Heating and cooling plants need to isolate boilers and chillers from a central controller. Many of these valves stand on roofs, and each must let one pipe be taken away while the other stays full. We want a motorized lug butterfly valve for DN100 water and glycol lines. One control wire opens or shuts it. It must stay where it is if power fails, show its position with the housing closed, and be movable by hand without power. The drive must come off while the line is under pressure.

We are a valve maker with a machine shop. All tooling together may cost 180,000 euros, and two fitters assemble with hand tools and a small press.

| Need | Target or limit |
|---|---|
| Volume | 3,000 a year |
| Works cost | at most 300 euros |
| Pipe joint | EN 1092 PN16 DN100: 8 x M16 on 180 mm, straddling the stem; 52 mm between faces (EN 558 series 20) |
| Valve top, to suit plants' spare hand levers | ISO 5211 F05: 4 x M6 on 50 mm, 35 mm recess, 14 mm square |
| Pressure | 16 bar, either way |
| Water | -10 to 105 °C |
| Surroundings | -20 to 50 °C, IP66 |
| Torque at the stem, for a stuck seat | at least 80 Nm |
| Quarter turn | 25 to 45 s, against water hammer |
| Supply | 24 V AC or DC, at most 12 W running |
| Hand force | at most 200 N on a 300 mm tool |
| Room along x across the pipe | 200 x 400 mm |
| Height above pipe axis | at most 400 mm |
| Drive housing, above flange lagging | at least 160 mm from pipe axis |
| Mass, for one fitter | at most 16 kg |

**Design reasoning**

**What the pipe and the stuck seat demand**

At 16 bar the shut disc takes π/4 × 103² × 1.6 = 13.3 kN, or 6.7 kN at each end of its axis. I design the drive for 90 Nm, above the 80 asked. I expect the seat itself to need 35 to 44 Nm, which is still to be tested.

A quarter turn at 90 Nm in 35 s is 90 × 1.571 / 35 = 4.0 W at the stem. With 12 W of supply, losses decide the kind of gearing.

**Choices that set the layout**

| Choice | Alternative | Why it loses |
|---|---|---|
| Six spur meshes | Self-locking worm after three spur meshes | A self-locking worm passes under half the power. With a 69% motor and 0.93 per spur mesh it needs about 15 W for 90 Nm in 35 s. Even 80 Nm in 45 s takes over 10 W, before the board's losses |
| Six equal stages | Five equal stages | The last wheel grows from 60 to 82 teeth and its tip radius from 61 to 83 mm. The box grows from 172 to about 216 mm, over the 200 allowed |
| Box's long side across the pipe | Along the pipe | The box alone is 330 mm long |
| Motor beside the stem | Motor above the stem | It covers the place for the position pointer and the hand drive |
| Plastic box around a steel gear frame | Cast aluminium box that carries the gears | Three times the density at equal walls, and large bores to machine; it works against mass and cost |

**A seat that is also the gasket**

The EPDM seat wraps a 40 mm wide tongue in the body. It is 55 mm wide in a 52 mm body, so 1.5 mm stands proud on each side and seals against the pipe flange. The disc's 104.5 mm rim presses 0.75 mm into the 103 mm bore, and its hubs press 1.25 mm into flats around the stems.

The lugs are tapped M16 through 45 mm. Screws from both sides can each use 22.5 mm, so either pipe comes away alone.

**Two short stems instead of one long one**

A single stem would need a bore right through the disc. Two stems leave its middle solid. Each is 16 mm across. The upper runs in two PTFE-lined bushes, the lower in one. The bush next to the disc carries 6,650 / (16 × 15) = 28 MPa.

At the hub's face the stem bends with 6,650 N × 17.25 mm / 398 mm³ = 288 MPa. With 90 Nm of torsion the combined stress is about 350 MPa. The 12.9 mm square that drives the disc sees about 350 MPa from torsion alone, and about 500 MPa if the hub's whole bending moment reaches it, as the 16 mm stem rounds off its corners. Stainless 420 at 30 HRC yields near 750.

A slotted retainer over the upper stem's collar stops it from blowing out. At 16 bar the push on the 20 mm bore is 503 N, or 50 MPa in the retainer's two M3 screws. It belongs to the valve, so the drive can be removed under pressure.

**From 4,150 rpm to a quarter turn**

Each mesh has 13 and 60 teeth, so the ratio is (60/13)⁶ = 9,666. At 4,150 rpm the stroke takes 34.9 s. Modules rise from 0.6 at the motor to 2 at the output, as the torque grows. The pinions are shifted by +0.3 module against undercut and the wheels by -0.3, which keeps standard centre distances.

I estimate that the greased train passes 0.63. The motor's rated 18.4 mNm then gives 0.0184 × 9,666 × 0.63 = 112 Nm. At its 20.8 mNm current limit it gives 127 Nm.

The last wheel is only a sector, because its two flanks serve as stops. Each meets a 6 mm polyurethane pad on an adjustable screw, 48 mm from the axis. At the current limit the pad takes 127 / 0.048 = 2,650 N. It yields about 1 mm, which gives the controller time to see the current rise and brake the motor.

The gears run between two 5 mm steel plates, 42 mm apart. Torque returns through the lower plate and an aluminium mounting flange into the valve's neck. The box carries none of it.

**Moving it with the power off**

With the cover off, a button pushes one acetal gear down 6.5 mm against a spring. Its pinion leaves the next wheel, and a quarter turn latches the button. The pointer pulls off to free a 17 mm hexagon on the output shaft. Turning that needs 44 Nm / 0.3 m = 147 N. A seat stuck at 80 Nm would need 267 N there, so the pinion shaft that drives the sector has an 8 mm hexagon socket in its top end: 80 × 13/60 / 0.93 / 0.3 = 62 N. The inner lid comes off for this, so that the fitter sees the motor leads, and a 100 mm bit reaches down past the motor. As 200 N there would put 257 Nm on the stem, the manual and a label on the lid call for a torque wrench that clicks both ways, set to 22 Nm. That gives 22 × 60/13 × 0.93 = 94 Nm at the stem.

**Keeping rain out**

The gasket is 4.5 mm tall and a rib presses it 1.1 mm, or 24%. Steel sleeves carry the screws' preload past the polypropylene. The window lies over the stem, where its 58 mm opening shows the 56 mm pointer with the housing closed, with its O-ring squeezed from 2 to 1.5 mm. Further O-rings seal the output shaft and the joint between box and mounting flange.

**Pieces, materials and how 3,000 a year are made**

| Piece | Material | Process | What it asks of the shape |
|---|---|---|---|
| Body | ductile iron | sand cast, machined, coated | parting across the pipe, 1.5° draft |
| Disc | stainless 316 | investment cast, broached, ground | chip room below the square |
| Seat, gasket | EPDM | rubber moulding | sections that can leave the mould |
| Stems | stainless 420 | turned, upper one milled, ground | lead-ins on the squares |
| Retainer | stainless 304 | laser cut | flat |
| Mounting flange | aluminium A380 | die cast, machined | ribbed shell, drafted bosses |
| Base, cover | PP | injection moulded | 3 mm walls, cored bosses |
| Gear plates | mild steel S235 | laser cut, seats reamed, button's track milled | one thickness; blanking dies would not pay |
| Pillars, stop posts | free-cutting steel | turned from hexagon and square bar | bar sizes kept |
| Output shaft, pinion shafts | 42CrMo4 | turned; teeth hobbed, sockets broached | parts beside teeth lie below the root |
| Sector, wheels | 42CrMo4 | laser cut, hobbed | flat blanks |
| Two fast gears | acetal | injection moulded | thin webs |
| Motor pinion | brass | turned, hobbed | plain bore |
| Axle, release spindle | stainless 420 | turned | plain steps |
| Inner case and lid | flame-retardant PC-ABS | injection moulded | 2 mm walls |
| Window, pointer, button | PC, ABS, PA6 | injection moulded | openings or slides at the hooks and wings |

Motor, bushes, O-rings, glands, stop screws, plug and fasteners are bought. The release spring is coiled from spring steel. The control board is made to order, and so is the lid's label, which the model leaves out.

**Assembly from the valve upwards**

1. Press the bushes into the body, fold in the seat and push in the disc. Add the stems, plug and retainer, then pressure test.
2. Put the base on the mounting flange and screw down the lower plate with its pillars and stop posts.
3. Drop in the shafts, gears, spring and button, grease them, and close with the upper plate and motor.
4. Lower the drive onto the stem and tighten four nuts from below. Set both stop screws by the disc.
5. Add the inner case, board, lid, pointer and cover.

**Check against the brief**

| Target | Verdict |
|---|---|
| 3,000 a year | To be tested; the processes suit it, but capacity is not confirmed |
| 300 euros; 180,000 euros of tooling | Not costed. Served by laser-cut plates, a PP box, equal tooth counts and bought bushes |
| Pipe joint, valve top | Met: 8 x M16 on 180 mm, straddling the stem, 52 mm between faces; four holes for M6 on 50 mm, 35 mm recess, 14 mm square less 0.1 mm play |
| 16 bar | To be tested, also with one pipe away, when no flange backs the seat on that side; stems at up to about 500 of 750 MPa |
| Water -10 to 105 °C | To be tested; the EPDM seals suit 120 °C |
| -20 to 50 °C, IP66 | To be tested |
| 80 Nm | To be tested; 112 Nm worked at the motor's rating |
| 25 to 45 s | To be tested; 34.9 s at the governed speed |
| 24 V AC or DC, 12 W running | To be tested; 90 Nm takes about 9.3 W at the motor, and the board adds its losses |
| 200 N by hand | Met: 62 N at the pinion shaft for a seat stuck at 80 Nm; 147 N at the output shaft for the expected 44 Nm, to be tested |
| 200 x 400 mm | Met: 172 x 361, with glands and without cable |
| 400 mm above axis | Met: 352 |
| Housing 160 mm from axis | Met: 190; the valve's own top flange starts at 160 and the stud ends hang to 150 |
| 16 kg | To be weighed; estimated 10 to 14 |

**What I accept, and what stays open**

- A spur train does not lock itself. Seat friction and the motor's cogging must hold the disc without power, which is still to be tested. With one pipe away, a fitter faces that disc with hot water behind it, so the manual has the drive replaced by one of the plant's spare hand levers, padlocked shut, before either pipe is loosened. The valve top takes these levers, but the buyer has yet to confirm that they can be locked. A plant whose levers can't must buy one that can, for F05 and a 14 mm square. Until it has one it must drain the line first, which misses the brief.
- The stops rely on the controller braking while the pad yields, which takes about half a second. Its firmware is still to be written, and must also open or shut the valve on the cable's one control wire.
- If the disc jams, the 127 Nm current limit slightly exceeds the 125 Nm meant for an F05 joint, before the rotor's inertia adds to it. The limit must come down from 20.8 mNm to below 125 / (9,666 × 0.63) = 20.5 mNm, by as much as the inertia adds, which is yet to be worked out. A sudden jam is still to be tested on the stem.
- Hand operation needs the cover off, and takes the pointer away while the spanner is on. For a seat stuck above 60 Nm the inner lid comes off too, which bares the board to rain, and only the wrench's setting guards the stem. Neither is settled: the board needs a protective coating, not specified yet, and the buyer must say whether every plant will have such a wrench.
- On AC the half-wave supply draws pulses, so it needs a 25 VA transformer.
- Changing the seat means taking the valve out of the pipe.

design.py (build123d, millimetres) builds the pieces and their assembly, and ends with product, the parts list, where each made piece names the folder of its shop programs. Its other words: bodies: what moves as one, the first standing still; joins: how the copies of a body hold; joints: a tree, each at 0 in the pose drawn; after: joints that move first; holds_by: the pair that keeps a setting, or hand, or load; stops: copies that meet at the end of a range; couples: gears, screws, belts and cables; springs: their two ends; cables: drawn only; order: each copy with the way it comes from, and how far; show: about six seconds of the product at work; stands: false if it is held, hung or bolted down; mounted: what a wall, door or bench holds; along: threaded on before the wire is fixed; in_place: wound, tied or threaded where it sits; yearly: how many are made in a year; spec: the ratings, loads, sizes and flows of such a product; harnesses: wires and cables with their ends, holds and runs, cut to length; fills: oil, gas, sand, potting or vacuum in a vessel, not drawn. Part 1 of 2:

FILE: design.py
"""Motorized lug butterfly valve, DN100 PN16, with a 24 V quarter-turn actuator of 90 Nm and 35 s."""
from functools import cache
from math import acos, cos, degrees, pi, radians, sin, tan

from build123d import *


# Valve: the pipe runs along x, heights count from its axis
FACE_TO_FACE, RING_D, RAISED_D, CAST_DRAFT = 52, 153, 151, 1.5  # EN 558 series 20
LUGS, LUG_CIRCLE, LUG_THREAD, LUG_D, LUG_LENGTH = 8, 180, 16, 28, 45  # EN 1092 PN16 DN100
NECK_X, NECK_Y, NECK_R, WEB_Z, PAD_Z = 29, 32, 7, (-94, 90), (114, 144)
FOOT_X, FOOT_R, FOOT = 33, 4, 106
TOP, TOP_D, TOP_T = 170, 65, 10
F05_CIRCLE, F05_RECESS, F05_SPIGOT, F05_SQUARE, F05_STEM = 50, 35, (34.9, 2.5), 14, 16  # ISO 5211 F05
TONGUE_D, TONGUE_W = 116, 40
BORE, MOUTH, SEAT_D, SEAT_W, SEAT_FLAT, SEAT_EDGE = 103, 108, 134, 55, 48, 1
RIM_SQUEEZE, HUB_SQUEEZE, DISC_T, DISC_RIM, RIM_CROWN, RIB_D, HUB_EDGE = 0.75, 1.25, 14, 5, 1.25, 28, 2
DISC_R, HUB = BORE / 2 + RIM_SQUEEZE, SEAT_FLAT + HUB_SQUEEZE
STEM_D, STEM_BORE, STEM_BUSH, STEM_BUSHES = 16, 20, 15, (-74, 59, 137)
DISC_SQUARE, SQUARE_Z, LOWER_STEM_Z = 13, (11, 38), (-87, -20)
LEAD_IN, BORE_MOUTH, SOCKET_MOUTH, STEM_TIP = 30, 21.4, 16.8, 12.3  # slope of the lead-ins, and their sizes across
STEM_MARK = (2.5, 1)  # groove in the stem's end, parallel to the disc
RETAINER_Z, RETAINER_T, RETAINER_PITCH = 163, 2, 26
PLUG_THREAD, PLUG_LENGTH, PLUG_SEAT, PLUG_SEAT_D, PLUG_RING = 22, 14, -100, 28, 1.5  # DIN 908 M22 x 1.5
PLAY, SQUARE_PLAY = 0.05, 0.1  # these come off the shafts
TAP_DEPTH, TAP_DRILL_DEPTH, SMALL_TAP = 13.5, 16, (7, 9)  # blind holes: M6, then both depths for M3

# Actuator: heights count from the valve's top flange
FLANGE, FLANGE_H, SHAFT_BORE, SEAL_Z, RELIEF = 90, 20, 28.4, 17.5, (31.5, 13)
FLANGE_RING, OUTPUT_RING = (72, 3), (28, 3)
STUD_END, STUD_L = 12, 20  # DIN 835 M6: the run-out of its thread sets its depth
PLATE_W, PLATE_L, PLATE_Y, PLATE_T, PLATE_Z, GAP = 116, 218, 55, 5, 36, 42
FLOOR = PLATE_Z + PLATE_T
DECK = FLOOR + GAP + PLATE_T
PILLAR_HEX, PILLARS = 10, [(-49, -45), (34, -45), (-49, 155), (49, 155)]
BASE_POSTS = [(side * x, y) for x, y in ((9, -45), (50, 136), (22, 156)) for side in (-1, 1)]
CASE_SCREWS, LID_SCREWS = [(-45, 10), (45, 10), (48, 135)], [(-48, 100), (44, 55), (22, 148)]
CASE_W, CASE_L, CASE_H, CASE_WALL, POST_H = 131, 226, 46, 2, 10
LID, LID_H, LID_EAR, CABLE_GATE = [(-42, 40), (38, 40), (38, 77), (16, 89.5), (16, 165), (-42, 165)], 68, 11, (18, 20)
BOARD_W, BOARD_L, BOARD_T, BOARD_AT = 50, 76, 1.6, (-13, 123)
BOARD_HOLES = [(x, y) for y in (-33, 33) for x in (-20, 20)]

# Box: sizes count from the middle of the seam; a plan is half width, then half length at the corner and at the end
BOX_Y, SEAM, WALL = 79, 65, 3
RIM, HOOD, BAND, TUB = (78.5, 153.5, 162), (62, 151, 157.5), (73.5, 150, 157.5), (72, 148.5, 156)
SHOULDER, SHOULDER_H, COVER_H, REAR_FALL = (73, 142), 97, 117, 12
FLAT, CROWN, COVER_DRAFT, DRAFT = 35, 12, 1.3, 1
COVER_RIM, BASE_RIM, BASE_H, TUB_END = 7, 5, SEAM - FLANGE_H, 70
BELLY = [(-165, -23.5), (0, -34), (TUB_END, -BASE_H), (165, -BASE_H)]
EAR_X, EAR_Y, EAR_D, EAR_H = 80, 15, 12, 26
CORNER_X, CORNER_Y = 72, 147.5
COVER_SCREWS = [(side * x, y) for side in (-1, 1) for x, y in ((CORNER_X, -CORNER_Y), (EAR_X, EAR_Y), (CORNER_X, CORNER_Y))]
TAB_W, TAB_L = 16, 6.5
SEAL_PATH, GROOVE, GROOVE_H, SEAL_RIB = [(74, 138), (59.5, 152.5), (FLAT, 157.5)], 3, 4.5, 1.1
GASKET_W, PIP_D, PIP_PITCH = 2.4, 3.4, 52
INSERT_D, INSERT_L, SLEEVE_BORE = 5.6, 6, 4.4
WINDOW_D, WINDOW_T, WINDOW_HOLE, WINDOW_LEDGE, WINDOW_COLLAR = 68, 3, 62, 4.5, 11
WINDOW_HOOK_R = WINDOW_HOLE / 2 - 0.15
GLAND_X, GLAND_Z, CABLE_D = (-24, 0, 24), -23, 6  # M16 x 1.5

# Gear train, from the output back to the motor; heights count from the top of the lower plate
PINION_TEETH, WHEEL_TEETH, SHIFT, BACKLASH = 13, 60, 0.3, 0.08
MODULES, HEADINGS = (2, 1.25, 1, 1, 0.8, 0.6), (108, 100, 10, -35, -90, 200)
WHEEL_Z = ((5, 16.5), (18, 26), (27, 32), (33, 38), (27, 32), (33, 37))
PINION_Z = ((4, 18), (17, 27), (26, 33), (32, 38), (25, 33), (32, 38.5))
ARBORS = ((16, 20, 21), (6, 9, 10), (6, 9, 10))  # journal, body and knurled seat of the steel pinions
MAIN_BUSH, TOP_BUSH = (28, 33, 22, 38, 2.5), (20, 24, 16, 28, 2)  # bore, outside, length, flange, its thickness
LARGE_BUSH, SMALL_BUSH = (16, 20, 16, 24, 2), (6, 10, 6, 14, 2)
STROKE, SECTOR_FLANKS, SECTOR_SQUARE, SHAFT_TOP = 90, (3, 123), 24, 92
HAND_HEX, HAND_LENGTH, HAND_SLOT, SNAP_GROOVE = 17, 12, 3, (19, 14, 17)  # the groove's root, and its flanks from the shaft's end
HAND_SOCKET = (8, 9, 13)  # hexagon in the fifth pinion's top: size of its key, depth, and depth of the pilot hole
STOP_BAR, STOP_D, STOP_R, STOP_SETBACK, STOP_SCREW_L, STOP_Z = 14, 10, 48, 18.5, 22, sum(WHEEL_Z[0]) / 2
STOP_HEAD_D, STOP_HEAD_T, STOP_PAD_T = 20, 3, 6
END_PLAY, KNURL, POINTER_T, HOOK_W, HOOK_R = 0.4, 0.08, 2.5, 5.5, TOP_BUSH[0] / 2 + PLAY
PIN_D, PIN_FOOT, RELEASE, BUTTON_D, BUTTON_HOLE, BUTTON_SOCKET, WINGS = 5, 6, 6.5, 8, 8.2, 12, (14.5, 4)
TRACK_R, TRACK_W, TRACK_ARC, TRACK_DEPTH, POCKET_DEPTH = 5.5, 6, (10, 90), 1.5, 2  # bayonet under the upper plate
SPRING_D, SPRING_WIRE, SPRING_L = 9.8, 0.7, 18
MOTOR_D, MOTOR_L, MOTOR_BOSS, MOTOR_PITCH, TAG_PITCH, MOTOR_SHAFT, MOTOR_PINION_BORE = 36, 57, 13, 25, 28, 3.175, 3.15
RATIO = (WHEEL_TEETH / PINION_TEETH) ** len(MODULES)  # 4150 rpm gives the stroke in 35 s


def polar(r, angle):
    return r * cos(radians(angle)), r * sin(radians(angle))


AXES, PHASES = [(0, 0)], [0]
for module, heading in zip(MODULES, HEADINGS):
    dx, dy = polar(module * (PINION_TEETH + WHEEL_TEETH) / 2, heading)
    AXES.append((AXES[-1][0] + dx, AXES[-1][1] + dy))
    PHASES.append((heading + 180 + (180 + (heading - PHASES[-1]) * WHEEL_TEETH) / PINION_TEETH) % 360)
STOP_PLACES = [Rot(0, 0, flank) * Pos(STOP_R, side * STOP_SETBACK) * Rot(0, 0, side * 90)  # x points away from the sector's flank
               for side, flank in ((-1, SECTOR_FLANKS[0]), (1, SECTOR_FLANKS[1] + STROKE))]
STOPS = [(place.position.X, place.position.Y) for place in STOP_PLACES]
MOTOR_SCREWS = [(AXES[6][0], AXES[6][1] + side * MOTOR_PITCH / 2) for side in (-1, 1)]
F05_HOLES = [polar(F05_CIRCLE / 2, angle) for angle in range(45, 360, 90)]
FLANGE_SCREWS = [polar(F05_CIRCLE / 2, angle) for angle in range(0, 360, 90)]
RETAINER_SCREWS = [(0, side * RETAINER_PITCH / 2) for side in (-1, 1)]

# Holes of the gear plates, as diameter and places
LOWER_SEATS = [(MAIN_BUSH[1], AXES[:1]), (LARGE_BUSH[1], AXES[1:2]), (SMALL_BUSH[1], AXES[2:4] + STOPS), (PIN_FOOT, AXES[4:6])]
UPPER_SEATS = [(TOP_BUSH[1], AXES[:1]), (LARGE_BUSH[1], AXES[1:2]), (SMALL_BUSH[1], AXES[2:4] + STOPS), (PIN_D, AXES[5:6]), (MOTOR_BOSS, AXES[6:])]
LOWER_HOLES = [(6.6, PILLARS + FLANGE_SCREWS), (5, BASE_POSTS)]
UPPER_HOLES = [(6.6, PILLARS)]
CASE_HOLES = [(TOP_BUSH[1] + 2, AXES[:1]), (LARGE_BUSH[1] + 2, AXES[1:2]), (WINGS[0] + 3, AXES[4:5]), (MOTOR_D + 2, AXES[6:]), (12, PILLARS),
              (4.5, CASE_SCREWS + LID_SCREWS)]

# Turned pieces: the height of the lower end, then each diameter with the height that it reaches
STEM_GROOVE, GROOVE_W = (17, 156.5), 3  # root diameter and lower flank
UPPER_STEM = (SQUARE_Z[0] + 1, (STEM_D - PLAY, 153), (19.8, RETAINER_Z - END_PLAY), (STEM_D, RETAINER_Z + 2.8), (18, TOP + F05_STEM))
LOWER_STEM = (LOWER_STEM_Z[0], (STEM_D - PLAY, LOWER_STEM_Z[1]))
SHOULDERS = (LARGE_BUSH[4], GAP - LARGE_BUSH[4] - END_PLAY)
OUTPUT_SHAFT = (3 - FLOOR, (MAIN_BUSH[0] - PLAY, MAIN_BUSH[4]), (34, WHEEL_Z[0][0]), (30, WHEEL_Z[0][1]), (22, SHOULDERS[1]), (TOP_BUSH[0] - PLAY, SHAFT_TOP))
SECTOR_WASHER = (22, 32, 2)  # DIN 988
CIRCLIP, CIRCLIP_Z = (21, 1.2), WHEEL_Z[0][1] + SECTOR_WASHER[2] + 0.1  # DIN 471 22: groove and thickness
SOCKET_DEPTH, PILOT_DEPTH, SEAL_LEAD = 15, 19, (1, 3)  # the taper that enters the O-ring, deep and long
STOP_POST = (-PLATE_T, (STOP_D + 0.03, 0), (1.5 * STOP_BAR, GAP - END_PLAY), (STOP_D - PLAY, GAP + PLATE_T - 0.5))
AXLE = (-PLATE_T, (PIN_FOOT + 0.03, 0), (8, PINION_Z[4][0]), (PIN_D - PLAY, GAP + PLATE_T - 0.5))
SPINDLE = (-PLATE_T, (PIN_FOOT - PLAY, RELEASE), (8, SPRING_L), (10, WHEEL_Z[4][0]), (PIN_D - PLAY, GAP + BUTTON_SOCKET))


# Features that several pieces share
def revolved(points, axis=Axis.Z):
    with BuildPart() as part:
        with BuildSketch(Plane.XZ):
            Polygon(*points, align=None)
        revolve(axis=axis)
    return part.part


def ring(bore, outside, z0, z1):
    return revolved([(bore / 2, z0), (outside / 2, z0), (outside / 2, z1), (bore / 2, z1)])


def cone(d, z0, z1, draft=DRAFT):
    """A boss or cored hole, d across at z0 and narrowing toward z1."""
    return revolved([(0, z0), (d / 2, z0), (d / 2 - abs(z1 - z0) * tan(radians(draft)), z1), (0, z1)])


def drilled(d, z0, z1):
    """A blind hole from z0 to z1, with the point of a 140 degree drill."""
    point = d / 2 * tan(radians(20))
    return revolved([(0, z0), (d / 2, z0), (d / 2, z1), (0, z1 + (point if z1 > z0 else -point))])


def tapped(z, way):
    return ring(0, 6, z, z + way * TAP_DEPTH) + drilled(5, z, z + way * TAP_DRILL_DEPTH)


def prism(outline, z0, z1, draft=0):
    with BuildPart() as part:
        with BuildSketch(Plane.XY.offset(z0)):
            add(outline)
        extrude(amount=z1 - z0, taper=draft)
    return part.part


def mouth(bore, across, z, way):
    """The lead-in of a bore that runs from z along that way."""
    return cone(across, z, z + way * (across - bore + 0.2) / 2 / tan(radians(LEAD_IN)), LEAD_IN)


def hexagon(across, z0, z1):
    with BuildSketch() as outline:
        RegularPolygon(across / 2, 6, major_radius=False)
    return prism(outline.sketch, z0, z1)


def oblong(width, length, radius=0):
    with BuildSketch() as outline:
        Rectangle(width, length)
        if radius:
            fillet(outline.vertices(), radius)
    return outline.sketch


def quartered(points, inset=0, radius=0):
    """An outline that is symmetric both ways, from its first quarter."""
    half = points + [(-x, y) for x, y in reversed(points)]
    with BuildSketch() as outline:
        Polygon(*half, *[(-x, -y) for x, y in half], align=None)
        if inset:
            offset(amount=-inset, kind=Kind.INTERSECTION)
        if radius:
            fillet(outline.vertices(), radius)
    return outline.sketch


def shaft_outline(steps, foot=(0.5, 0.5), edge=0.5):
    """Radius and height along a stepped shaft with chamfered ends; foot is the lower chamfer, deep and long."""
    z, points = steps[0], []
    for d, top in steps[1:]:
        points += [(d / 2, z), (d / 2, top)]
        z = top
    (r0, z0), (r1, z1) = points[0], points[-1]
    return [(r0 - foot[0], z0), (r0, z0 + foot[1]), *points[1:-1], (r1, z1 - edge), (r1 - edge, z1)]


def shaft(steps, **ends):
    return revolved([(0, steps[0]), *shaft_outline(steps, **ends), (0, steps[-1][1])])


def flats(square, z0, z1):
    """What is milled off a shaft to leave a square."""
    return prism(oblong(40, 40) - oblong(square - SQUARE_PLAY, square - SQUARE_PLAY), z0, z1)


def ramps(square, z0, z1):
    """What is milled off a shaft to leave four lead-ins, which rise from that square at z0 toward z1."""
    return prism(oblong(40, 40), z0, z1) - prism(oblong(square, square), z0, z1, -LEAD_IN)


def tip_diameter(stage, teeth):
    return MODULES[stage] * (teeth + 2 + 2 * (SHIFT if teeth == PINION_TEETH else -SHIFT))


@cache
def gear_outline(stage, teeth):
    """Involute teeth of 20 degrees, the first one on +x."""
    m, angle, shift = MODULES[stage], radians(20), SHIFT if teeth == PINION_TEETH else -SHIFT
    base, tip = m * teeth / 2 * cos(angle), tip_diameter(stage, teeth) / 2
    root = tip - 2.25 * m
    start = max(base, root)

    def flank(r, side, middle):
        roll = acos(min(base / r, 1))
        half = (pi / 2 + 2 * shift * tan(angle) - BACKLASH / m) / teeth + tan(angle) - angle - tan(roll) + roll
        return polar(r, middle + side * degrees(half))

    with BuildSketch() as outline:
        with BuildLine() as tooth:
            for side in (-1, 1):
                ThreePointArc(*[flank(r, side, 0) for r in (start, (start + tip) / 2, tip)])
                if start > root:
                    Line(flank(root, side, 0), flank(start, side, 0))
            RadiusArc(flank(tip, 1, 0), flank(tip, -1, 0), tip)
            Line(flank(root, 1, 0), flank(root, -1, 0))
        face = make_face(mode=Mode.PRIVATE)
        Circle(root)
        with PolarLocations(0, teeth):
            add(face)
    return outline.sketch


# Valve
def neck_section(width, radius):
    """Drafted both ways from the parting at x = 0."""
    side = NECK_Y / 2 - width / 2 * tan(radians(CAST_DRAFT))
    with BuildSketch() as section:
        Polygon((width / 2, -side), (width / 2, side), (0, NECK_Y / 2), (-width / 2, side), (-width / 2, -side), (0, -NECK_Y / 2), align=None)
        fillet([v for v in section.vertices() if abs(v.X) > 1], radius)
    return section.sketch


def body_casting():
    with BuildPart() as casting:
        with BuildSketch(Plane.YZ) as outline:
            Circle(RING_D / 2)
            with PolarLocations(LUG_CIRCLE / 2 - 15, LUGS, 180 / LUGS):
                SlotCenterToCenter(30, LUG_D)
            fillet([v for v in outline.vertices() if Vector(v).length < RING_D / 2 + 1], 2)
        extrude(amount=LUG_LENGTH / 2, taper=CAST_DRAFT)
        add(cone(RAISED_D, LUG_LENGTH / 2, FACE_TO_FACE / 2, CAST_DRAFT), rotation=(0, 90, 0))  # raised face
        with BuildSketch(Plane.YZ), Locations((0, sum(WEB_Z) / 2)):  # webs between the lugs that straddle the stem
            Rectangle(64, WEB_Z[1] - WEB_Z[0])
        extrude(amount=NECK_X / 2, taper=CAST_DRAFT)
        mirror(about=Plane.YZ)
        add(prism(neck_section(NECK_X, NECK_R), 0, TOP - TOP_T))
        blend = prism(oblong(NECK_X + 5, NECK_Y + 5, NECK_R + 2.5), WEB_Z[1] - 1, WEB_Z[1] + 3, 45)
        add(blend & prism(oblong(NECK_X, 2 * NECK_Y), 0, TOP))
        add(prism(neck_section(FOOT_X, FOOT_R), -FOOT, 0))
        add(ring(0, TOP_D, TOP - TOP_T, TOP))
        with BuildSketch(Plane.YZ), Locations((0, sum(PAD_Z) / 2)):  # pad for the rating plate
            Rectangle(NECK_Y, PAD_Z[1] - PAD_Z[0])
        extrude(amount=-NECK_X / 2, taper=CAST_DRAFT)
    return casting.part


def make_body():
    with BuildPart() as body:
        add(body_casting())
        with Locations(Plane.YZ.offset(FACE_TO_FACE / 2), Plane.ZY.offset(FACE_TO_FACE / 2)):
            CounterBoreHole(TONGUE_D / 2, SEAT_D / 2, (FACE_TO_FACE - TONGUE_W) / 2)
        with Locations(Plane.YZ), PolarLocations(LUG_CIRCLE / 2, LUGS, 180 / LUGS):
            Hole(LUG_THREAD / 2)
        with Locations((0, 0, TOP)):
            CounterBoreHole(STEM_BORE / 2, F05_RECESS / 2, TOP - RETAINER_Z)
            with Locations(*F05_HOLES):
                Hole(6.6 / 2, TOP_T)
        add(mouth(STEM_BORE, BORE_MOUTH, RETAINER_Z, -1), mode=Mode.SUBTRACT)
        with Locations(*RETAINER_SCREWS):
            add([ring(0, 3, RETAINER_Z - SMALL_TAP[0], RETAINER_Z), drilled(2.5, RETAINER_Z, RETAINER_Z - SMALL_TAP[1])], mode=Mode.SUBTRACT)
        add([ring(0, PLUG_SEAT_D, -FOOT, PLUG_SEAT), ring(0, PLUG_THREAD, PLUG_SEAT, PLUG_SEAT + 15), drilled(20.5, PLUG_SEAT, PLUG_SEAT + 20)], mode=Mode.SUBTRACT)
    return body.part


def make_seat():
    with BuildPart() as seat:
        half = [(DISC_RIM, BORE / 2), (SEAT_W / 2, MOUTH / 2), (SEAT_W / 2, SEAT_D / 2), (TONGUE_W / 2, SEAT_D / 2), (TONGUE_W / 2, TONGUE_D / 2 + 0.04)]
        add(revolved(half + [(-x, r) for x, r in reversed(half)], Axis.X))
        fillet([e for e in seat.edges().filter_by(GeomType.CIRCLE) if e.radius > SEAT_D / 2 - 1 and abs(e.arc_center.X) > FACE_TO_FACE / 2], SEAT_EDGE)
        with BuildPart():  # flats under the disc's hubs
            for side in (-1, 1):
                add(revolved([(0, side * SEAT_FLAT), (19, side * SEAT_FLAT), (27, side * 55), (0, side * 55)]))
            Cylinder(TONGUE_D / 2 - 1, SEAT_W, rotation=(0, 90, 0), mode=Mode.INTERSECT)
        Hole(STEM_D / 2 - 0.5)  # grips the stems
    return seat.part


def disc_casting(stock=0):
    with BuildPart() as casting:
        with BuildSketch():
            with BuildLine():
                edge = DISC_R + stock - RIM_CROWN
                Polyline((-DISC_RIM / 2, edge), (-DISC_T / 2, 10), (-DISC_T / 2, 0), (DISC_T / 2, 0), (DISC_T / 2, 10), (DISC_RIM / 2, edge))
                ThreePointArc((DISC_RIM / 2, edge), (0, DISC_R + stock), (-DISC_RIM / 2, edge))
            make_face()
        revolve(axis=Axis.X)
        Box(SEAT_D, SEAT_D, 2 * (HUB + stock), mode=Mode.INTERSECT)
        with BuildPart() as rib:  # its round ends ride onto the seat's flats
            Cylinder(RIB_D / 2, 2 * HUB)
            fillet(rib.edges().filter_by(GeomType.CIRCLE), HUB_EDGE)
        if stock:
            Cylinder(RIB_D / 2 - HUB_EDGE + stock, 2 * (HUB + stock))
    return casting.part


def make_disc():
    with BuildPart() as disc:
        add(disc_casting())
        add([ring(0, STEM_D, -HUB, LOWER_STEM_Z[1] + END_PLAY), ring(0, STEM_D, SQUARE_Z[1] - END_PLAY, HUB)], mode=Mode.SUBTRACT)
        add(drilled(DISC_SQUARE + 0.25, HUB, SQUARE_Z[0] - 4), mode=Mode.SUBTRACT)  # pilot and chip room
        add(prism(oblong(DISC_SQUARE, DISC_SQUARE, 2), SQUARE_Z[0], HUB), mode=Mode.SUBTRACT)
        add([mouth(STEM_D, SOCKET_MOUTH, side * HUB, -side) for side in (-1, 1)], mode=Mode.SUBTRACT)
    return disc.part


def make_upper_stem():
    end = TOP + F05_STEM
    with BuildPart() as stem:
        add(shaft(UPPER_STEM))
        add(ring(STEM_GROOVE[0], STEM_BORE, STEM_GROOVE[1], STEM_GROOVE[1] + GROOVE_W), mode=Mode.SUBTRACT)
        add([flats(DISC_SQUARE, *SQUARE_Z), flats(F05_SQUARE, TOP, end)], mode=Mode.SUBTRACT)
        add(ramps(DISC_SQUARE - SQUARE_PLAY, SQUARE_Z[1], SQUARE_Z[1] + 3), mode=Mode.SUBTRACT)  # ease it through the seat
        add(ramps(STEM_TIP, end, end - 3), mode=Mode.SUBTRACT)  # find the actuator's socket
        add(prism(oblong(STEM_MARK[0], STEM_BORE), end - STEM_MARK[1], end), mode=Mode.SUBTRACT)
    return stem.part


def make_lower_stem():
    with BuildPart() as stem:
        add(shaft(LOWER_STEM))
        add(tapped(LOWER_STEM_Z[0], 1), mode=Mode.SUBTRACT)  # for a puller screw
    return stem.part


def make_retainer():
    with BuildPart() as retainer:
        with BuildSketch():
            Circle(F05_RECESS / 2 - 0.3)
            SlotCenterPoint((10, 0), (0, 0), STEM_D + 0.5, mode=Mode.SUBTRACT)
            with Locations(*RETAINER_SCREWS):
                Circle(3.4 / 2, mode=Mode.SUBTRACT)
        extrude(amount=RETAINER_T)
    return retainer.part


# Box
def plan(sizes, inset=0, radius=0):
    width, corner, end = sizes
    return quartered([(width, corner), (FLAT, end)], inset, radius)


def crowned(stations, inset, slope=CROWN):
    """All that lies between the seam and a roof or belly: flat in the middle, falling off to both sides."""
    way = 1 if stations[0][1] > 0 else -1
    fall = way * (90 - FLAT) * tan(radians(slope))
    with BuildPart() as part:
        for y, z in stations:
            z -= way * inset
            with BuildSketch(Plane.XZ.offset(-y)):
                Polygon((90, -way), (90, z - fall), (FLAT, z), (-FLAT, z), (-90, z - fall), (-90, -way), align=None)
        loft(ruled=True)
    return part.part


def hood(inset):
    with BuildPart() as part:
        for outline, height, slope in ((plan(HOOD, inset), COVER_H, CROWN), (quartered([SHOULDER], inset), SHOULDER_H, 0)):
            block = prism(outline, 0, height + 1, COVER_DRAFT) & crowned([(-165, height), (0, height), (165, height - REAR_FALL)], inset, slope)
            add(block.solid().fillet(1 if inset else 1.5, [e for e in block.edges() if e.center().Z > 1]))
    return part.part


def tray(inset):
    with BuildPart() as part:
        add(prism(plan(TUB, inset, 5 - inset), 0, inset - BASE_H, DRAFT))
        split(bisect_by=Plane((0, TUB_END - inset, -BASE_H), z_dir=(0, -1, tan(radians(DRAFT)))))
        add(prism(plan(BAND, inset, 5 - inset), 0, -BASE_H - 1, DRAFT) & crowned(BELLY, inset))
    return part.part


def rim_outline():
    with BuildSketch() as outline:
        add(plan(RIM, radius=3))
        with Locations((0, EAR_Y)):
            SlotCenterToCenter(2 * EAR_X, EAR_D)
    return outline.sketch


def seal_line(outward):
    return quartered(SEAL_PATH, -outward, 4 + outward)


def tab(root, tip):
    """The eye for a sealing wire, root high at the rim and tip high at its end."""
    with BuildPart() as eye:
        with BuildSketch(Plane.YZ), Locations((-RIM[2], 0)):
            Polygon((1, 0), (1, root), (2 - TAB_L, tip), (-TAB_L, tip), (-TAB_L, 0), align=None)
        extrude(amount=TAB_W / 2, both=True)
        with Locations((0, -RIM[2] - 1.5)):
            Box(TAB_W - 5, 5, 20, mode=Mode.SUBTRACT)
    return eye.part


def make_cover():
    with BuildPart() as cover:
        add(hood(0))
        with BuildPart() as rim:
            add(prism(rim_outline(), 0, COVER_RIM, DRAFT))
            fillet(rim.edges().group_by(Axis.Z)[-1], 1)
        add(tab(COVER_RIM - 1, 2.5))
        with BuildPart(mode=Mode.SUBTRACT):  # the room inside, less wall ribs and the window's collar
            add(hood(WALL))
            with GridLocations(2 * (SHOULDER[0] - WALL), 64, 2, 3):
                add(prism(oblong(7, 2.6), SHOULDER_H - WALL, COVER_RIM, 0.5), mode=Mode.SUBTRACT)
            with Locations((0, -BOX_Y, COVER_H)):
                add([cone(WINDOW_D + 6, 0, -WINDOW_LEDGE - WALL), cone(WINDOW_HOLE + 6, 0, -WINDOW_COLLAR)], mode=Mode.SUBTRACT)
        with Locations((0, -BOX_Y, COVER_H)):
            add([cone(WINDOW_D + 0.5, 0, -WINDOW_LEDGE), cone(WINDOW_HOLE + 0.4, 0, -WINDOW_COLLAR)], mode=Mode.SUBTRACT)
        with BuildPart(mode=Mode.SUBTRACT):  # the gasket's groove
            add(prism(seal_line(GROOVE / 2), 0, GROOVE_H, 0.6))
            add(prism(seal_line(-GROOVE / 2), GROOVE_H, 0, 0.6), mode=Mode.SUBTRACT)
        add(prism(quartered(SEAL_PATH, GROOVE), 0, GROOVE), mode=Mode.SUBTRACT)
        with Locations(*COVER_SCREWS):
            Hole((INSERT_D - 0.1) / 2, COVER_RIM)
        for x, y in ((CORNER_X - 5, CORNER_Y + 4.5), (CORNER_X + 3, CORNER_Y - 4)):  # the corners are cored from below
            with GridLocations(2 * x, 2 * y, 2, 2):
                add(cone(2.8, 0, 4.5), mode=Mode.SUBTRACT)
    return cover.part


def make_base():
    with BuildPart() as base:
        add(tray(0))
        add(prism(rim_outline(), 0, -BASE_RIM, DRAFT))
        add(tab(-BASE_RIM, -3))
        with BuildSketch(Plane.XY.offset(-BASE_RIM)), Locations((0, EAR_Y)):
            SlotCenterToCenter(2 * EAR_X, EAR_D - 0.4)
        extrude(amount=BASE_RIM - EAR_H, taper=DRAFT)
        for end, depth in ((-1, 16), (1, 36)):  # corner bosses
            with Locations(*[(side * (CORNER_X - 2), end * (CORNER_Y - 0.5)) for side in (-1, 1)]):
                add(prism(oblong(12, 9.5, 2.5), 0, -depth, DRAFT))
        with BuildPart(mode=Mode.SUBTRACT):  # the room inside, less the collar and posts under the lower plate
            add(tray(WALL) & prism(quartered(SEAL_PATH, 0.8), 0, -BASE_H, DRAFT))
            with Locations((0, -BOX_Y, -SEAM)):
                add(cone(70, FLANGE_H, PLATE_Z), mode=Mode.SUBTRACT)
                with Locations(*BASE_POSTS):
                    add(cone(9.5, FLANGE_H, PLATE_Z), mode=Mode.SUBTRACT)
        with Locations((0, -BOX_Y, -SEAM)):
            add(cone(64.5, FLANGE_H, PLATE_Z), mode=Mode.SUBTRACT)
            with Locations(*BASE_POSTS):
                add(cone(3.3, PLATE_Z, FLANGE_H + WALL, 0.5), mode=Mode.SUBTRACT)
        with Locations((0, EAR_Y)):  # thins the wall behind the ears
            add(prism(oblong(2 * SEAL_PATH[0][0] - 3, 7.5, 1), 0, -7, DRAFT), mode=Mode.SUBTRACT)
        add(prism(seal_line(0.7) - seal_line(-0.7), 0, SEAL_RIB))
        with Locations(*COVER_SCREWS):
            Hole(INSERT_D / 2, INSERT_L + 1)
        for x, y, core in ((CORNER_X, -CORNER_Y, cone(5, -7, -14)), (CORNER_X - 1, CORNER_Y - 0.5, cone(5.6, -40, -9, 0.5)),
                           (EAR_X - 1.5, EAR_Y, prism(oblong(10, 6.5, 3), -EAR_H, -9, DRAFT))):
            with Locations((-x, y), (x, y)):  # the bosses are cored out
                add(core, mode=Mode.SUBTRACT)
        with Locations(Plane.XZ.offset(-BAND[2])), Locations(*[(x, GLAND_Z) for x in GLAND_X]):
            Hole(16.3 / 2, 6)
    return base.part


def make_gasket():
    """A tall, soft section; its pips are wider than the cover's groove and keep it there."""
    path = seal_line(0).wire()
    with BuildPart() as gasket:
        with BuildSketch(Plane(path @ 0, x_dir=(0, 0, 1), z_dir=path % 0)):
            SlotOverall(GROOVE_H, GASKET_W)
        sweep(path=path)
        pip = revolved([(0, -1.5), (0.8, -1.5), (PIP_D / 2, -0.5), (PIP_D / 2, 0.5), (0.8, 1.5), (0, 1.5)])
        for rows in ((2 * SEAL_PATH[0][0], PIP_PITCH, 2, 6), (PIP_PITCH, 2 * SEAL_PATH[-1][1], 2, 2)):
            with GridLocations(*rows):
                add(pip)
    return gasket.part


def make_window():
    """Lies flush in the roof; its hooks keep the O-ring squeezed."""
    r, hook = WINDOW_HOOK_R, -WINDOW_COLLAR
    with BuildPart() as window:
        add(revolved([(r - 1.8, -WINDOW_T), (r - 1.5, hook - 3), (r - 0.4, hook - 3), (r + 0.7, hook - 0.6), (r + 0.7, hook), (r, hook), (r, -WINDOW_T)]))
        with PolarLocations(r, 12):  # slots part the skirt into snap hooks
            add(prism(oblong(8, 3), hook - 3, -WINDOW_T, DRAFT), mode=Mode.SUBTRACT)
        add(ring(0, WINDOW_D, -WINDOW_T, 0))
    return window.part


# Drive
def flange_casting(stock=0):
    under = FLANGE_H - 4.5
    with BuildPart() as casting:
        add(prism(oblong(FLANGE + 1, FLANGE + 1, 9), FLANGE_H, -stock, CAST_DRAFT))
        with BuildPart(mode=Mode.SUBTRACT) as pockets:  # between hub, bosses and ribs
            with BuildSketch(Plane.XY.offset(under)):
                Rectangle(FLANGE - 10, FLANGE - 10)
                Circle(F05_RECESS / 2 + 5.5, mode=Mode.SUBTRACT)
                with Locations(*F05_HOLES):
                    Circle(8.25, mode=Mode.SUBTRACT)
                with PolarLocations(0, 2, 45, 180):
                    Rectangle(130, 7, mode=Mode.SUBTRACT)
                offset(amount=1.5)
            extrude(amount=-under - 1, taper=-2)
            fillet(pockets.edges().group_by(Axis.Z)[-1], 1)
        add(cone(F05_SPIGOT[0] + 2 * stock, 0, -F05_SPIGOT[1] - stock, 3 if stock else 0))  # centres it in the valve's recess
        add(cone(RELIEF[0], -F05_SPIGOT[1] - 1, RELIEF[1], 2), mode=Mode.SUBTRACT)  # keeps the hub's wall even
        add(cone(41, FLANGE_H, PLATE_Z + stock, 2))
        with Locations(*FLANGE_SCREWS):
            add(cone(13.2, FLANGE_H, PLATE_Z + stock, 2))
        add(ring(FLANGE_RING[0] - 1, FLANGE_RING[0] + 7, FLANGE_H - 2.3, FLANGE_H), mode=Mode.SUBTRACT)
    return casting.part


def make_mounting_flange():
    with BuildPart() as flange:
        add(flange_casting())
        with Locations((0, 0, PLATE_Z)):  # the shaft's O-ring lies in the bush seat, under the bush
            CounterBoreHole(SHAFT_BORE / 2, (MAIN_BUSH[1] + PLAY) / 2, PLATE_Z - SEAL_Z)
        with Locations(*F05_HOLES):
            add(tapped(0, 1), mode=Mode.SUBTRACT)
        with Locations(*FLANGE_SCREWS):
            add(tapped(PLATE_Z, -1), mode=Mode.SUBTRACT)
    return flange.part


def gear_plate(holes, keyhole=False):
    with BuildPart() as plate:
        with BuildSketch():
            with Locations((0, PLATE_Y)):
                RectangleRounded(PLATE_W, PLATE_L, 9)
            for d, places in holes:
                with Locations(*places):
                    Circle(d / 2, mode=Mode.SUBTRACT)
            if keyhole:  # passes the button's wings
                with Locations(AXES[4]):
                    RectangleRounded(WINGS[0] + 3, WINGS[1] + 1, 0.8, mode=Mode.SUBTRACT)
        extrude(amount=PLATE_T)
    return plate.part


def make_lower_plate():
    return gear_plate(LOWER_SEATS + LOWER_HOLES)


def make_upper_plate():
    start, end = TRACK_ARC
    with BuildPart() as plate:
        add(gear_plate(UPPER_SEATS + UPPER_HOLES + [(3.4, MOTOR_SCREWS), (4, CASE_SCREWS + LID_SCREWS), (BUTTON_HOLE, AXES[4:5])], keyhole=True))
        with BuildSketch(), Locations(AXES[4]), PolarLocations(0, 2):  # a track for each wing of the button, which ends in a pocket
            SlotArc(Edge.make_circle(TRACK_R, start_angle=start, end_angle=end), TRACK_W)
        extrude(amount=TRACK_DEPTH, mode=Mode.SUBTRACT)
        with Locations(AXES[4]), PolarLocations(TRACK_R, 2, end):
            Hole(TRACK_W / 2, POCKET_DEPTH)
    return plate.part


def make_pillar():
    with BuildPart() as pillar:
        add(hexagon(PILLAR_HEX, 0, GAP))
        add([tapped(0, 1), tapped(GAP, -1)], mode=Mode.SUBTRACT)
    return pillar.part


def make_stop_post():
    """Pressed into the lower plate; its upper spigot is a slip fit that locates the upper plate."""
    with BuildPart() as post:
        add(shaft(STOP_POST))
        add(prism(oblong(STOP_BAR, STOP_BAR), -PLATE_T, GAP + PLATE_T), mode=Mode.INTERSECT)
        with Locations(Plane.YZ), Locations((0, STOP_Z)):
            Hole(6 / 2)
    return post.part


def make_output_shaft():
    foot = OUTPUT_SHAFT[0]
    with BuildPart() as output:
        add(shaft(OUTPUT_SHAFT, foot=SEAL_LEAD))
        add(ring(CIRCLIP[0], 30, CIRCLIP_Z, CIRCLIP_Z + CIRCLIP[1] + 0.1), mode=Mode.SUBTRACT)
        add(ring(SNAP_GROOVE[0], 30, SHAFT_TOP - SNAP_GROOVE[2], SHAFT_TOP - SNAP_GROOVE[1]), mode=Mode.SUBTRACT)
        add(flats(SECTOR_SQUARE, *WHEEL_Z[0]), mode=Mode.SUBTRACT)
        add(drilled(F05_SQUARE + 0.25, foot, foot + PILOT_DEPTH), mode=Mode.SUBTRACT)
        add(prism(oblong(F05_SQUARE, F05_SQUARE, 1), foot, foot + SOCKET_DEPTH), mode=Mode.SUBTRACT)  # ISO 5211 F05 socket
        with BuildSketch(Plane.XY.offset(SHAFT_TOP)):  # ISO 272 hexagon for a socket or ring spanner
            Circle(HAND_HEX)
            RegularPolygon((HAND_HEX - SQUARE_PLAY) / 2, 6, major_radius=False, mode=Mode.SUBTRACT)
        extrude(amount=-HAND_LENGTH, mode=Mode.SUBTRACT)
        add(prism(oblong(HAND_SLOT, 30), SHAFT_TOP - HAND_SLOT, SHAFT_TOP), mode=Mode.SUBTRACT)  # parallel to the disc; keys the indicator
    return output.part


def sector_outline(rim):
    """A wedge of that rim on a hub; its flanks meet the stop screws."""
    with BuildSketch() as outline:
        add(rim)
        Polygon((0, 0), *[polar(140, angle) for angle in SECTOR_FLANKS], align=None, mode=Mode.INTERSECT)
        Circle(SECTOR_SQUARE + 1)
        fillet([v for v in outline.vertices() if v.Y > 1 and Vector(v).length < STOP_R], 8)
    return outline.sketch


def make_sector():
    with BuildPart() as sector:
        with BuildSketch():
            add(sector_outline(gear_outline(0, WHEEL_TEETH)))
            RectangleRounded(SECTOR_SQUARE, SECTOR_SQUARE, 2, mode=Mode.SUBTRACT)
        extrude(amount=WHEEL_Z[0][1] - WHEEL_Z[0][0])
    return sector.part


def pinion_steps(stage):
    journal, body, seat = ARBORS[stage]
    reach = (SMALL_BUSH if stage else LARGE_BUSH)[2] - SHOULDERS[0]
    return (-reach, (journal - PLAY, SHOULDERS[0]), (body, PINION_Z[stage][0]), (tip_diameter(stage, PINION_TEETH), PINION_Z[stage][1]),
            (seat + KNURL, WHEEL_Z[stage + 1][1]), (body, SHOULDERS[1]), (journal - PLAY, GAP + reach))


def pinion_shaft(stage):
    with BuildPart() as pinion:
        add(shaft(pinion_steps(stage)))
        add(ring(0, 40, *PINION_Z[stage]), mode=Mode.SUBTRACT)
        add(prism(gear_outline(stage, PINION_TEETH), *PINION_Z[stage]))
    return pinion.part


def wheel(stage):
    with BuildPart() as part:
        add(prism(gear_outline(stage, WHEEL_TEETH), 0, WHEEL_Z[stage][1] - WHEEL_Z[stage][0]))
        Hole(ARBORS[stage - 1][2] / 2)
    return part.part


def make_fifth_pinion():
    """Its top end takes a hexagon bit, to free a stuck seat by hand with at most 22 Nm."""
    (key, depth, pilot), end = HAND_SOCKET, pinion_steps(0)[-1][1]
    with BuildPart() as pinion:
        add(pinion_shaft(0))
        add(drilled(key + 0.25, end, end - pilot), mode=Mode.SUBTRACT)
        add(hexagon(key + SQUARE_PLAY, end - depth, end), mode=Mode.SUBTRACT)
    return pinion.part


def make_fourth_pinion():
    return pinion_shaft(1)


def make_third_pinion():
    return pinion_shaft(2)


def make_large_wheel():
    return wheel(1)


def make_small_wheel():
    return wheel(2)


def moulded_gear(stage, hub_top):
    """The wheel of one stage, thinned to a web, and the pinion of the next."""
    z0, z1 = WHEEL_Z[stage]
    with BuildPart() as gear:
        add(prism(gear_outline(stage, WHEEL_TEETH), z0, z1))
        add(ring(9, MODULES[stage] * WHEEL_TEETH - 7, *((z0 + 2, z1) if hub_top else (z0, z1 - 2))), mode=Mode.SUBTRACT)
        add(prism(gear_outline(stage - 1, PINION_TEETH), *PINION_Z[stage - 1]))
        if hub_top:
            add(cone(8, z1, hub_top))
        add([cone(PIN_D + 0.15, z0 + 2, z, -0.6) for z in (0, GAP)], mode=Mode.SUBTRACT)  # two core pins meet in the web
    return gear.part


def make_release_gear():
    return moulded_gear(4, None)


def make_first_gear():
    return moulded_gear(5, GAP - 0.4)


def make_motor_pinion():
    with BuildPart() as pinion:
        add(prism(gear_outline(5, PINION_TEETH), 0, PINION_Z[5][1] - PINION_Z[5][0]))
        Hole(MOTOR_PINION_BORE / 2)
    return pinion.part


def make_axle():
    return shaft(AXLE)


def make_release_spindle():
    return shaft(SPINDLE)


def make_release_button():
    """z = 0 bears under the upper plate. Pressed and turned to the stop, the wings rise into that plate's pockets."""
    foot, top = PINION_Z[3][1] + 0.3 - GAP, 24
    with BuildPart() as button:
        add(revolved([(0, foot), (5.2, foot), (5.2, 0), (BUTTON_D / 2, 0), (BUTTON_D / 2, BUTTON_SOCKET + 3), (0, BUTTON_SOCKET + 3)]))
        add(prism(oblong(*WINGS), RELEASE - 3, RELEASE + TRACK_DEPTH - 0.3))
        add(prism(oblong(*WINGS), BUTTON_SOCKET + 1, top))  # thumb grip
        add(ring(0, PIN_D + 0.15, foot, BUTTON_SOCKET), mode=Mode.SUBTRACT)
    return button.part


def make_release_spring():
    return ring(SPRING_D - 2 * SPRING_WIRE, SPRING_D, 0, SPRING_L)


def make_inner_case():
    with BuildPart() as case:
        with Locations((0, PLATE_Y)):
            add(prism(oblong(CASE_W, CASE_L, 10), CASE_WALL, -CASE_H, -DRAFT))
            fillet(case.edges().group_by(Axis.Z)[-1], 3)
        with BuildPart(mode=Mode.SUBTRACT) as room:
            with Locations((0, PLATE_Y)):
                add(prism(oblong(CASE_W - 2 * CASE_WALL, CASE_L - 2 * CASE_WALL, 8), 0, -CASE_H, -DRAFT))
            fillet(room.edges().group_by(Axis.Z)[-1], 1)
        for d, places in CASE_HOLES:
            with Locations(*places):
                Hole(d / 2, CASE_WALL)
        with Locations(BOARD_AT), Locations(*BOARD_HOLES):
            add(cone(6.5, CASE_WALL, POST_H))
            add(ring(0, 2.3, 1.4, POST_H), mode=Mode.SUBTRACT)
    return case.part


def lid_block(inset):
    with BuildPart() as block:
        with BuildSketch() as outline:
            Polygon(*LID, align=None)
            fillet(outline.vertices(), 5)
            if inset:
                offset(amount=-inset)
        extrude(amount=LID_H - inset, taper=DRAFT)
        fillet(block.edges().group_by(Axis.Z)[-1], 3 - inset)
    return block.part


def cable_gate():
    return Pos(BOARD_AT[0], LID[-1][1]) * prism(oblong(CABLE_GATE[0], 10), 0, CABLE_GATE[1], 3)


def make_inner_lid():
    """Shuts in motor, leads and board; the release button and the output shaft stay outside."""
    with BuildPart() as lid:
        add(lid_block(0))
        for x, y in LID_SCREWS:
            with BuildSketch():
                SlotCenterPoint((x - 3 if x > 0 else x + 3, y), (x, y), LID_EAR)
            extrude(amount=CASE_WALL)
        add([lid_block(CASE_WALL), cable_gate()], mode=Mode.SUBTRACT)
        with Locations(*LID_SCREWS):
            Hole(4.5 / 2)
    return lid.part


def hook_pair(profile):
    """That profile on both sides of the indicator, as wide as a hook, with drafted flanks."""
    with BuildPart() as pair:
        with BuildSketch(Plane.YZ):
            Polygon(*profile, align=None)
            mirror(about=Plane.YZ)
        extrude(amount=HOOK_W, both=True)
        add(prism(oblong(HOOK_W, 40), POINTER_T, -20, DRAFT), mode=Mode.INTERSECT)
    return pair.part


def hook_windows():
    r, catch = HOOK_R, SNAP_GROOVE[1]
    return hook_pair([(r - 2, POINTER_T), (r - 1.4, -catch - 0.4), (r - 0.5, -catch - 0.4), (r, -catch), (r + 0.25, POINTER_T)])


def make_indicator():
    """z = 0 lies on the end of the output shaft. It snaps on and pulls off; its tongue keeps the pointer parallel to the disc."""
    r, (_, catch, end) = HOOK_R, SNAP_GROOVE
    with BuildPart() as indicator:
        with BuildSketch():  # two cheeks on the hexagon
            RegularPolygon(HAND_HEX / 2 + 2, 6, major_radius=False)
            RegularPolygon(HAND_HEX / 2 + 0.05, 6, major_radius=False, mode=Mode.SUBTRACT)
            Rectangle(2 * HOOK_W, 40, mode=Mode.SUBTRACT)
        extrude(amount=-7, taper=DRAFT)
        add(hook_pair([(r, 0), (r, -catch), (r - 0.5, -catch - 0.4), (r - 0.5, -catch - 1), (r + 0.4, -end), (r + 1.6, -end), (r + 1.9, 0)]))
        add(prism(oblong(HAND_SLOT - 0.2, HAND_HEX - 4), 0, 0.5 - HAND_SLOT))
        add(prism(quartered([(13, 6), (2, 28)], radius=1.5), 0, POINTER_T))
        add(hook_windows(), mode=Mode.SUBTRACT)
    return indicator.part


def make_control_board():
    with BuildPart() as board:
        add(prism(oblong(BOARD_W, BOARD_L), 0, BOARD_T))
        with Locations(*BOARD_HOLES):
            Hole(3.2 / 2)
    return board.part


# Bought parts
def nut(d, across, height):
    return hexagon(across, 0, height) - ring(0, d, 0, height)


def make_plug():
    return shaft((-PLUG_LENGTH, (PLUG_THREAD, 0), (27, 4))) - hexagon(10, -3.5, 4)


@cache
def button_screw(d, length):
    head, key = {3: (5.7, 2), 4: (7.6, 2.5), 6: (10.5, 4)}[d]
    with BuildPart() as screw:
        with BuildSketch(Plane.XZ):
            with BuildLine():
                side = Polyline((0.4 * d, 0.55 * d), (0, 0.55 * d), (0, -length), (d / 2, -length), (d / 2, 0), (head / 2, 0), (head / 2, 0.08 * d))
                RadiusArc(side @ 0, side @ 1, 0.55 * head)
            make_face()
        revolve(axis=Axis.Z)
        add(hexagon(key, 0.2 * d, d), mode=Mode.SUBTRACT)
    return screw.part


def make_stop_screw():
    """z = 0 is the face of its head, on which the pad is bonded."""
    end = STOP_HEAD_T + STOP_SCREW_L
    return shaft((0, (6, end))) + ring(0, STOP_HEAD_D, 0, STOP_HEAD_T) - hexagon(3, end - 3.5, end)


def tapping_screw(d, length, head, height):
    with BuildPart() as screw:
        add(revolved([(0, -length), (0.1 * d, -length), (d / 2, 0.8 * d - length), (d / 2, 0), (head / 2, 0), (head / 2, 0.6 * height), (head / 3, height), (0, height)]))
        with Locations((0, 0, height)), PolarLocations(0, 2, 0, 180):
            Box(d, 0.2 * d, height, mode=Mode.SUBTRACT)
    return screw.part


def o_ring(bore, cord):
    with BuildPart() as seal:
        Torus((bore + cord) / 2, cord / 2)
    return seal.part


def bush(bore, outside, length, flange, thickness):
    return ring(bore, outside, thickness - length, 0) + ring(bore, flange, 0, thickness)


def make_gland():
    with BuildPart() as gland:
        add(revolved([(0, -8), (8, -8), (8, 0), (7.6, 0), (7.6, 5.5), (10.6, 5.5), (10.6, 19), (7.6, 25), (0, 25)]))
        add(hexagon(19, 0, 3.5))
        Hole(5, 12)
        Hole(CABLE_D / 2)  # its seal, drawn tight
    return gland.part


def make_motor():
    with BuildPart() as motor:
        add(shaft((-4, (MOTOR_BOSS - PLAY, 0), (MOTOR_D, MOTOR_L), (MOTOR_BOSS, MOTOR_L + 3))))
        with Locations((0, 0, MOTOR_L + 2)), GridLocations(0, TAG_PITCH, 1, 2):  # solder tags
            Box(3, 0.5, 4)
        Hole(MOTOR_SHAFT / 2 + 0.02, MOTOR_L - 5)
        with GridLocations(0, MOTOR_PITCH, 1, 2):
            Hole(3 / 2, 5)
    return motor.part


VALVE, ACTUATOR, GEARS = Pos(0, 0, FOOT), Pos(0, 0, FOOT + TOP), Pos(0, 0, FOOT + TOP + FLOOR)
BOX, ROOF, ON_DECK, FLIP = ACTUATOR * Pos(0, BOX_Y, SEAM), ACTUATOR * Pos(0, 0, SEAM + COVER_H), ACTUATOR * Pos(0, 0, DECK), Rot(180, 0, 0)
MOTOR_TAGS = ON_DECK * Pos(*AXES[6], MOTOR_L) * Pos(-1.5, 0, 3)
STOP_AXES = [GEARS * place * Pos(0, 0, STOP_Z) * Rot(0, 90, 0) for place in STOP_PLACES]
GLANDS = [BOX * Pos(x, BAND[2] + GLAND_Z * tan(radians(DRAFT)), GLAND_Z) * Rot(-90 - DRAFT, 0, 90) for x in GLAND_X]


def on_axis(k, z=0):
    return GEARS * Pos(*AXES[k], z) * Rot(0, 0, PHASES[k])

if __name__ == "__main__":
    assembly = Compound(children=[
        VALVE * make_body(),  # Body-1
        VALVE * make_seat(),  # Seat-1
        VALVE * make_disc(),  # Disc-1
        VALVE * make_upper_stem(),  # Upper stem-1
        VALVE * make_lower_stem(),  # Lower stem-1
        *[VALVE * Pos(0, 0, z) * ring(STEM_D, STEM_BORE, 0, STEM_BUSH) for z in STEM_BUSHES],  # Stem bush
        VALVE * Pos(0, 0, STEM_GROOVE[1] + GROOVE_W / 2) * o_ring(STEM_GROOVE[0], 2),  # Stem O-ring-1
        VALVE * Pos(0, 0, RETAINER_Z) * make_retainer(),  # Retainer-1
        *[VALVE * Pos(*at, RETAINER_Z + RETAINER_T) * button_screw(3, 8) for at in RETAINER_SCREWS],  # Retainer screw
        VALVE * Pos(0, 0, PLUG_SEAT) * FLIP * ring(PLUG_THREAD + 0.2, 27, 0, PLUG_RING),  # Sealing ring-1
        VALVE * Pos(0, 0, PLUG_SEAT - PLUG_RING) * FLIP * make_plug(),  # Plug-1
        ACTUATOR * make_mounting_flange(),  # Mounting flange-1
        *[ACTUATOR * Pos(*at) * shaft((-STUD_L, (6, STUD_END))) for at in F05_HOLES],  # Stud
        *[ACTUATOR * Pos(*at, -TOP_T) * FLIP * (nut(6, 10, 4.5) + ring(6, 9, 4.5, 6)) for at in F05_HOLES],  # Stud nut
        ACTUATOR * Pos(0, 0, FLANGE_H - 1.15) * o_ring(*FLANGE_RING),  # Flange O-ring-1
        BOX * make_base(),  # Base-1
        *[BOX * Pos(*at) * ring(4, INSERT_D, -INSERT_L, 0) for at in COVER_SCREWS],  # Insert
        *[place * ring(16, 19, -0.1, 1.1) for place in GLANDS],  # Gland washer
        *[place * Pos(0, 0, 1) * make_gland() for place in GLANDS],  # Gland
        *[place * Pos(0, 0, -WALL) * FLIP * nut(16, 19, 3) for place in GLANDS],  # Gland nut
        *[place * Pos(0, 0, 26) * shaft((-13, (CABLE_D, 0), (11, 2))) for place in GLANDS[1:]],  # Gland blank
        ACTUATOR * Pos(0, 0, PLATE_Z) * make_lower_plate(),  # Lower plate-1
        *[GEARS * Pos(*at) * button_screw(6, 16) for at in FLANGE_SCREWS],  # Flange screw
        *[GEARS * Pos(*at) * tapping_screw(4.2, 16, 8, 3.5) for at in BASE_POSTS],  # Base screw
        *[GEARS * Pos(*at) * make_pillar() for at in PILLARS],  # Pillar
        *[GEARS * Pos(*at, -PLATE_T) * FLIP * button_screw(6, 16) for at in PILLARS],  # Pillar screw
        *[ON_DECK * Pos(*at) * button_screw(6, 16) for at in PILLARS],  # Pillar screw
        *[GEARS * place * make_stop_post() for place in STOP_PLACES],  # Stop post
        *[place * Pos(0, 0, STOP_PAD_T - STOP_SETBACK) * make_stop_screw() for place in STOP_AXES],  # Stop screw
        *[place * Pos(0, 0, -STOP_SETBACK) * ring(0, STOP_HEAD_D, 0, STOP_PAD_T) for place in STOP_AXES],  # Stop pad
        *[place * Pos(0, 0, STOP_BAR / 2) * nut(6, 10, 5.2) for place in STOP_AXES],  # Stop nut
        GEARS * Pos(0, 0, GAP) * make_upper_plate(),  # Upper plate-1
        GEARS * bush(*MAIN_BUSH),  # Main bush-1
        on_axis(1) * bush(*LARGE_BUSH),  # Large bush-1
        on_axis(1, GAP) * FLIP * bush(*LARGE_BUSH),  # Large bush-2
        on_axis(0, GAP) * FLIP * bush(*TOP_BUSH),  # Top bush-1
        *[on_axis(k) * bush(*SMALL_BUSH) for k in (2, 3)],  # Small bush
        *[on_axis(k, GAP) * FLIP * bush(*SMALL_BUSH) for k in (2, 3)],  # Small bush
        GEARS * make_output_shaft(),  # Output shaft-1
        ACTUATOR * Pos(0, 0, SEAL_Z + OUTPUT_RING[1] / 2) * o_ring(*OUTPUT_RING),  # Output O-ring-1
        on_axis(0, WHEEL_Z[0][0]) * make_sector(),  # Sector-1
        on_axis(0, WHEEL_Z[0][1]) * ring(SECTOR_WASHER[0] + 0.1, SECTOR_WASHER[1], 0, SECTOR_WASHER[2]),  # Sector washer-1
        GEARS * Pos(0, 0, CIRCLIP_Z) * (ring(CIRCLIP[0], 26.6, 0, CIRCLIP[1]) - Pos(12, 0) * Box(6, 3, 4)),  # Circlip-1
        on_axis(1) * make_fifth_pinion(),  # Fifth pinion-1
        on_axis(1, WHEEL_Z[1][0]) * make_large_wheel(),  # Large wheel-1
        on_axis(2) * make_fourth_pinion(),  # Fourth pinion-1
        on_axis(3) * make_third_pinion(),  # Third pinion-1
        *[on_axis(k, WHEEL_Z[k][0]) * make_small_wheel() for k in (2, 3)],  # Small wheel
        on_axis(4) * make_release_gear(),  # Release gear-1
        on_axis(4) * make_release_spindle(),  # Release spindle-1
        on_axis(4) * make_release_spring(),  # Release spring-1
        GEARS * Pos(*AXES[4], GAP) * make_release_button(),  # Release button-1
        on_axis(5) * make_first_gear(),  # First gear-1
        on_axis(5) * make_axle(),  # Axle-1
        on_axis(6, PINION_Z[5][0]) * make_motor_pinion(),  # Motor pinion-1
        on_axis(6, PINION_Z[5][0]) * ring(0, MOTOR_SHAFT, 0, MOTOR_L + 10),  # Motor shaft-1
        ON_DECK * Pos(*AXES[6]) * make_motor(),  # Motor-1
        *[GEARS * Pos(*at, GAP) * FLIP * button_screw(3, 8) for at in MOTOR_SCREWS],  # Motor screw
        ON_DECK * make_inner_case(),  # Inner case-1
        *[ON_DECK * Pos(*at, CASE_WALL) * button_screw(4, 6) for at in CASE_SCREWS],  # Case screw
        ON_DECK * Pos(*BOARD_AT, POST_H) * make_control_board(),  # Control board-1
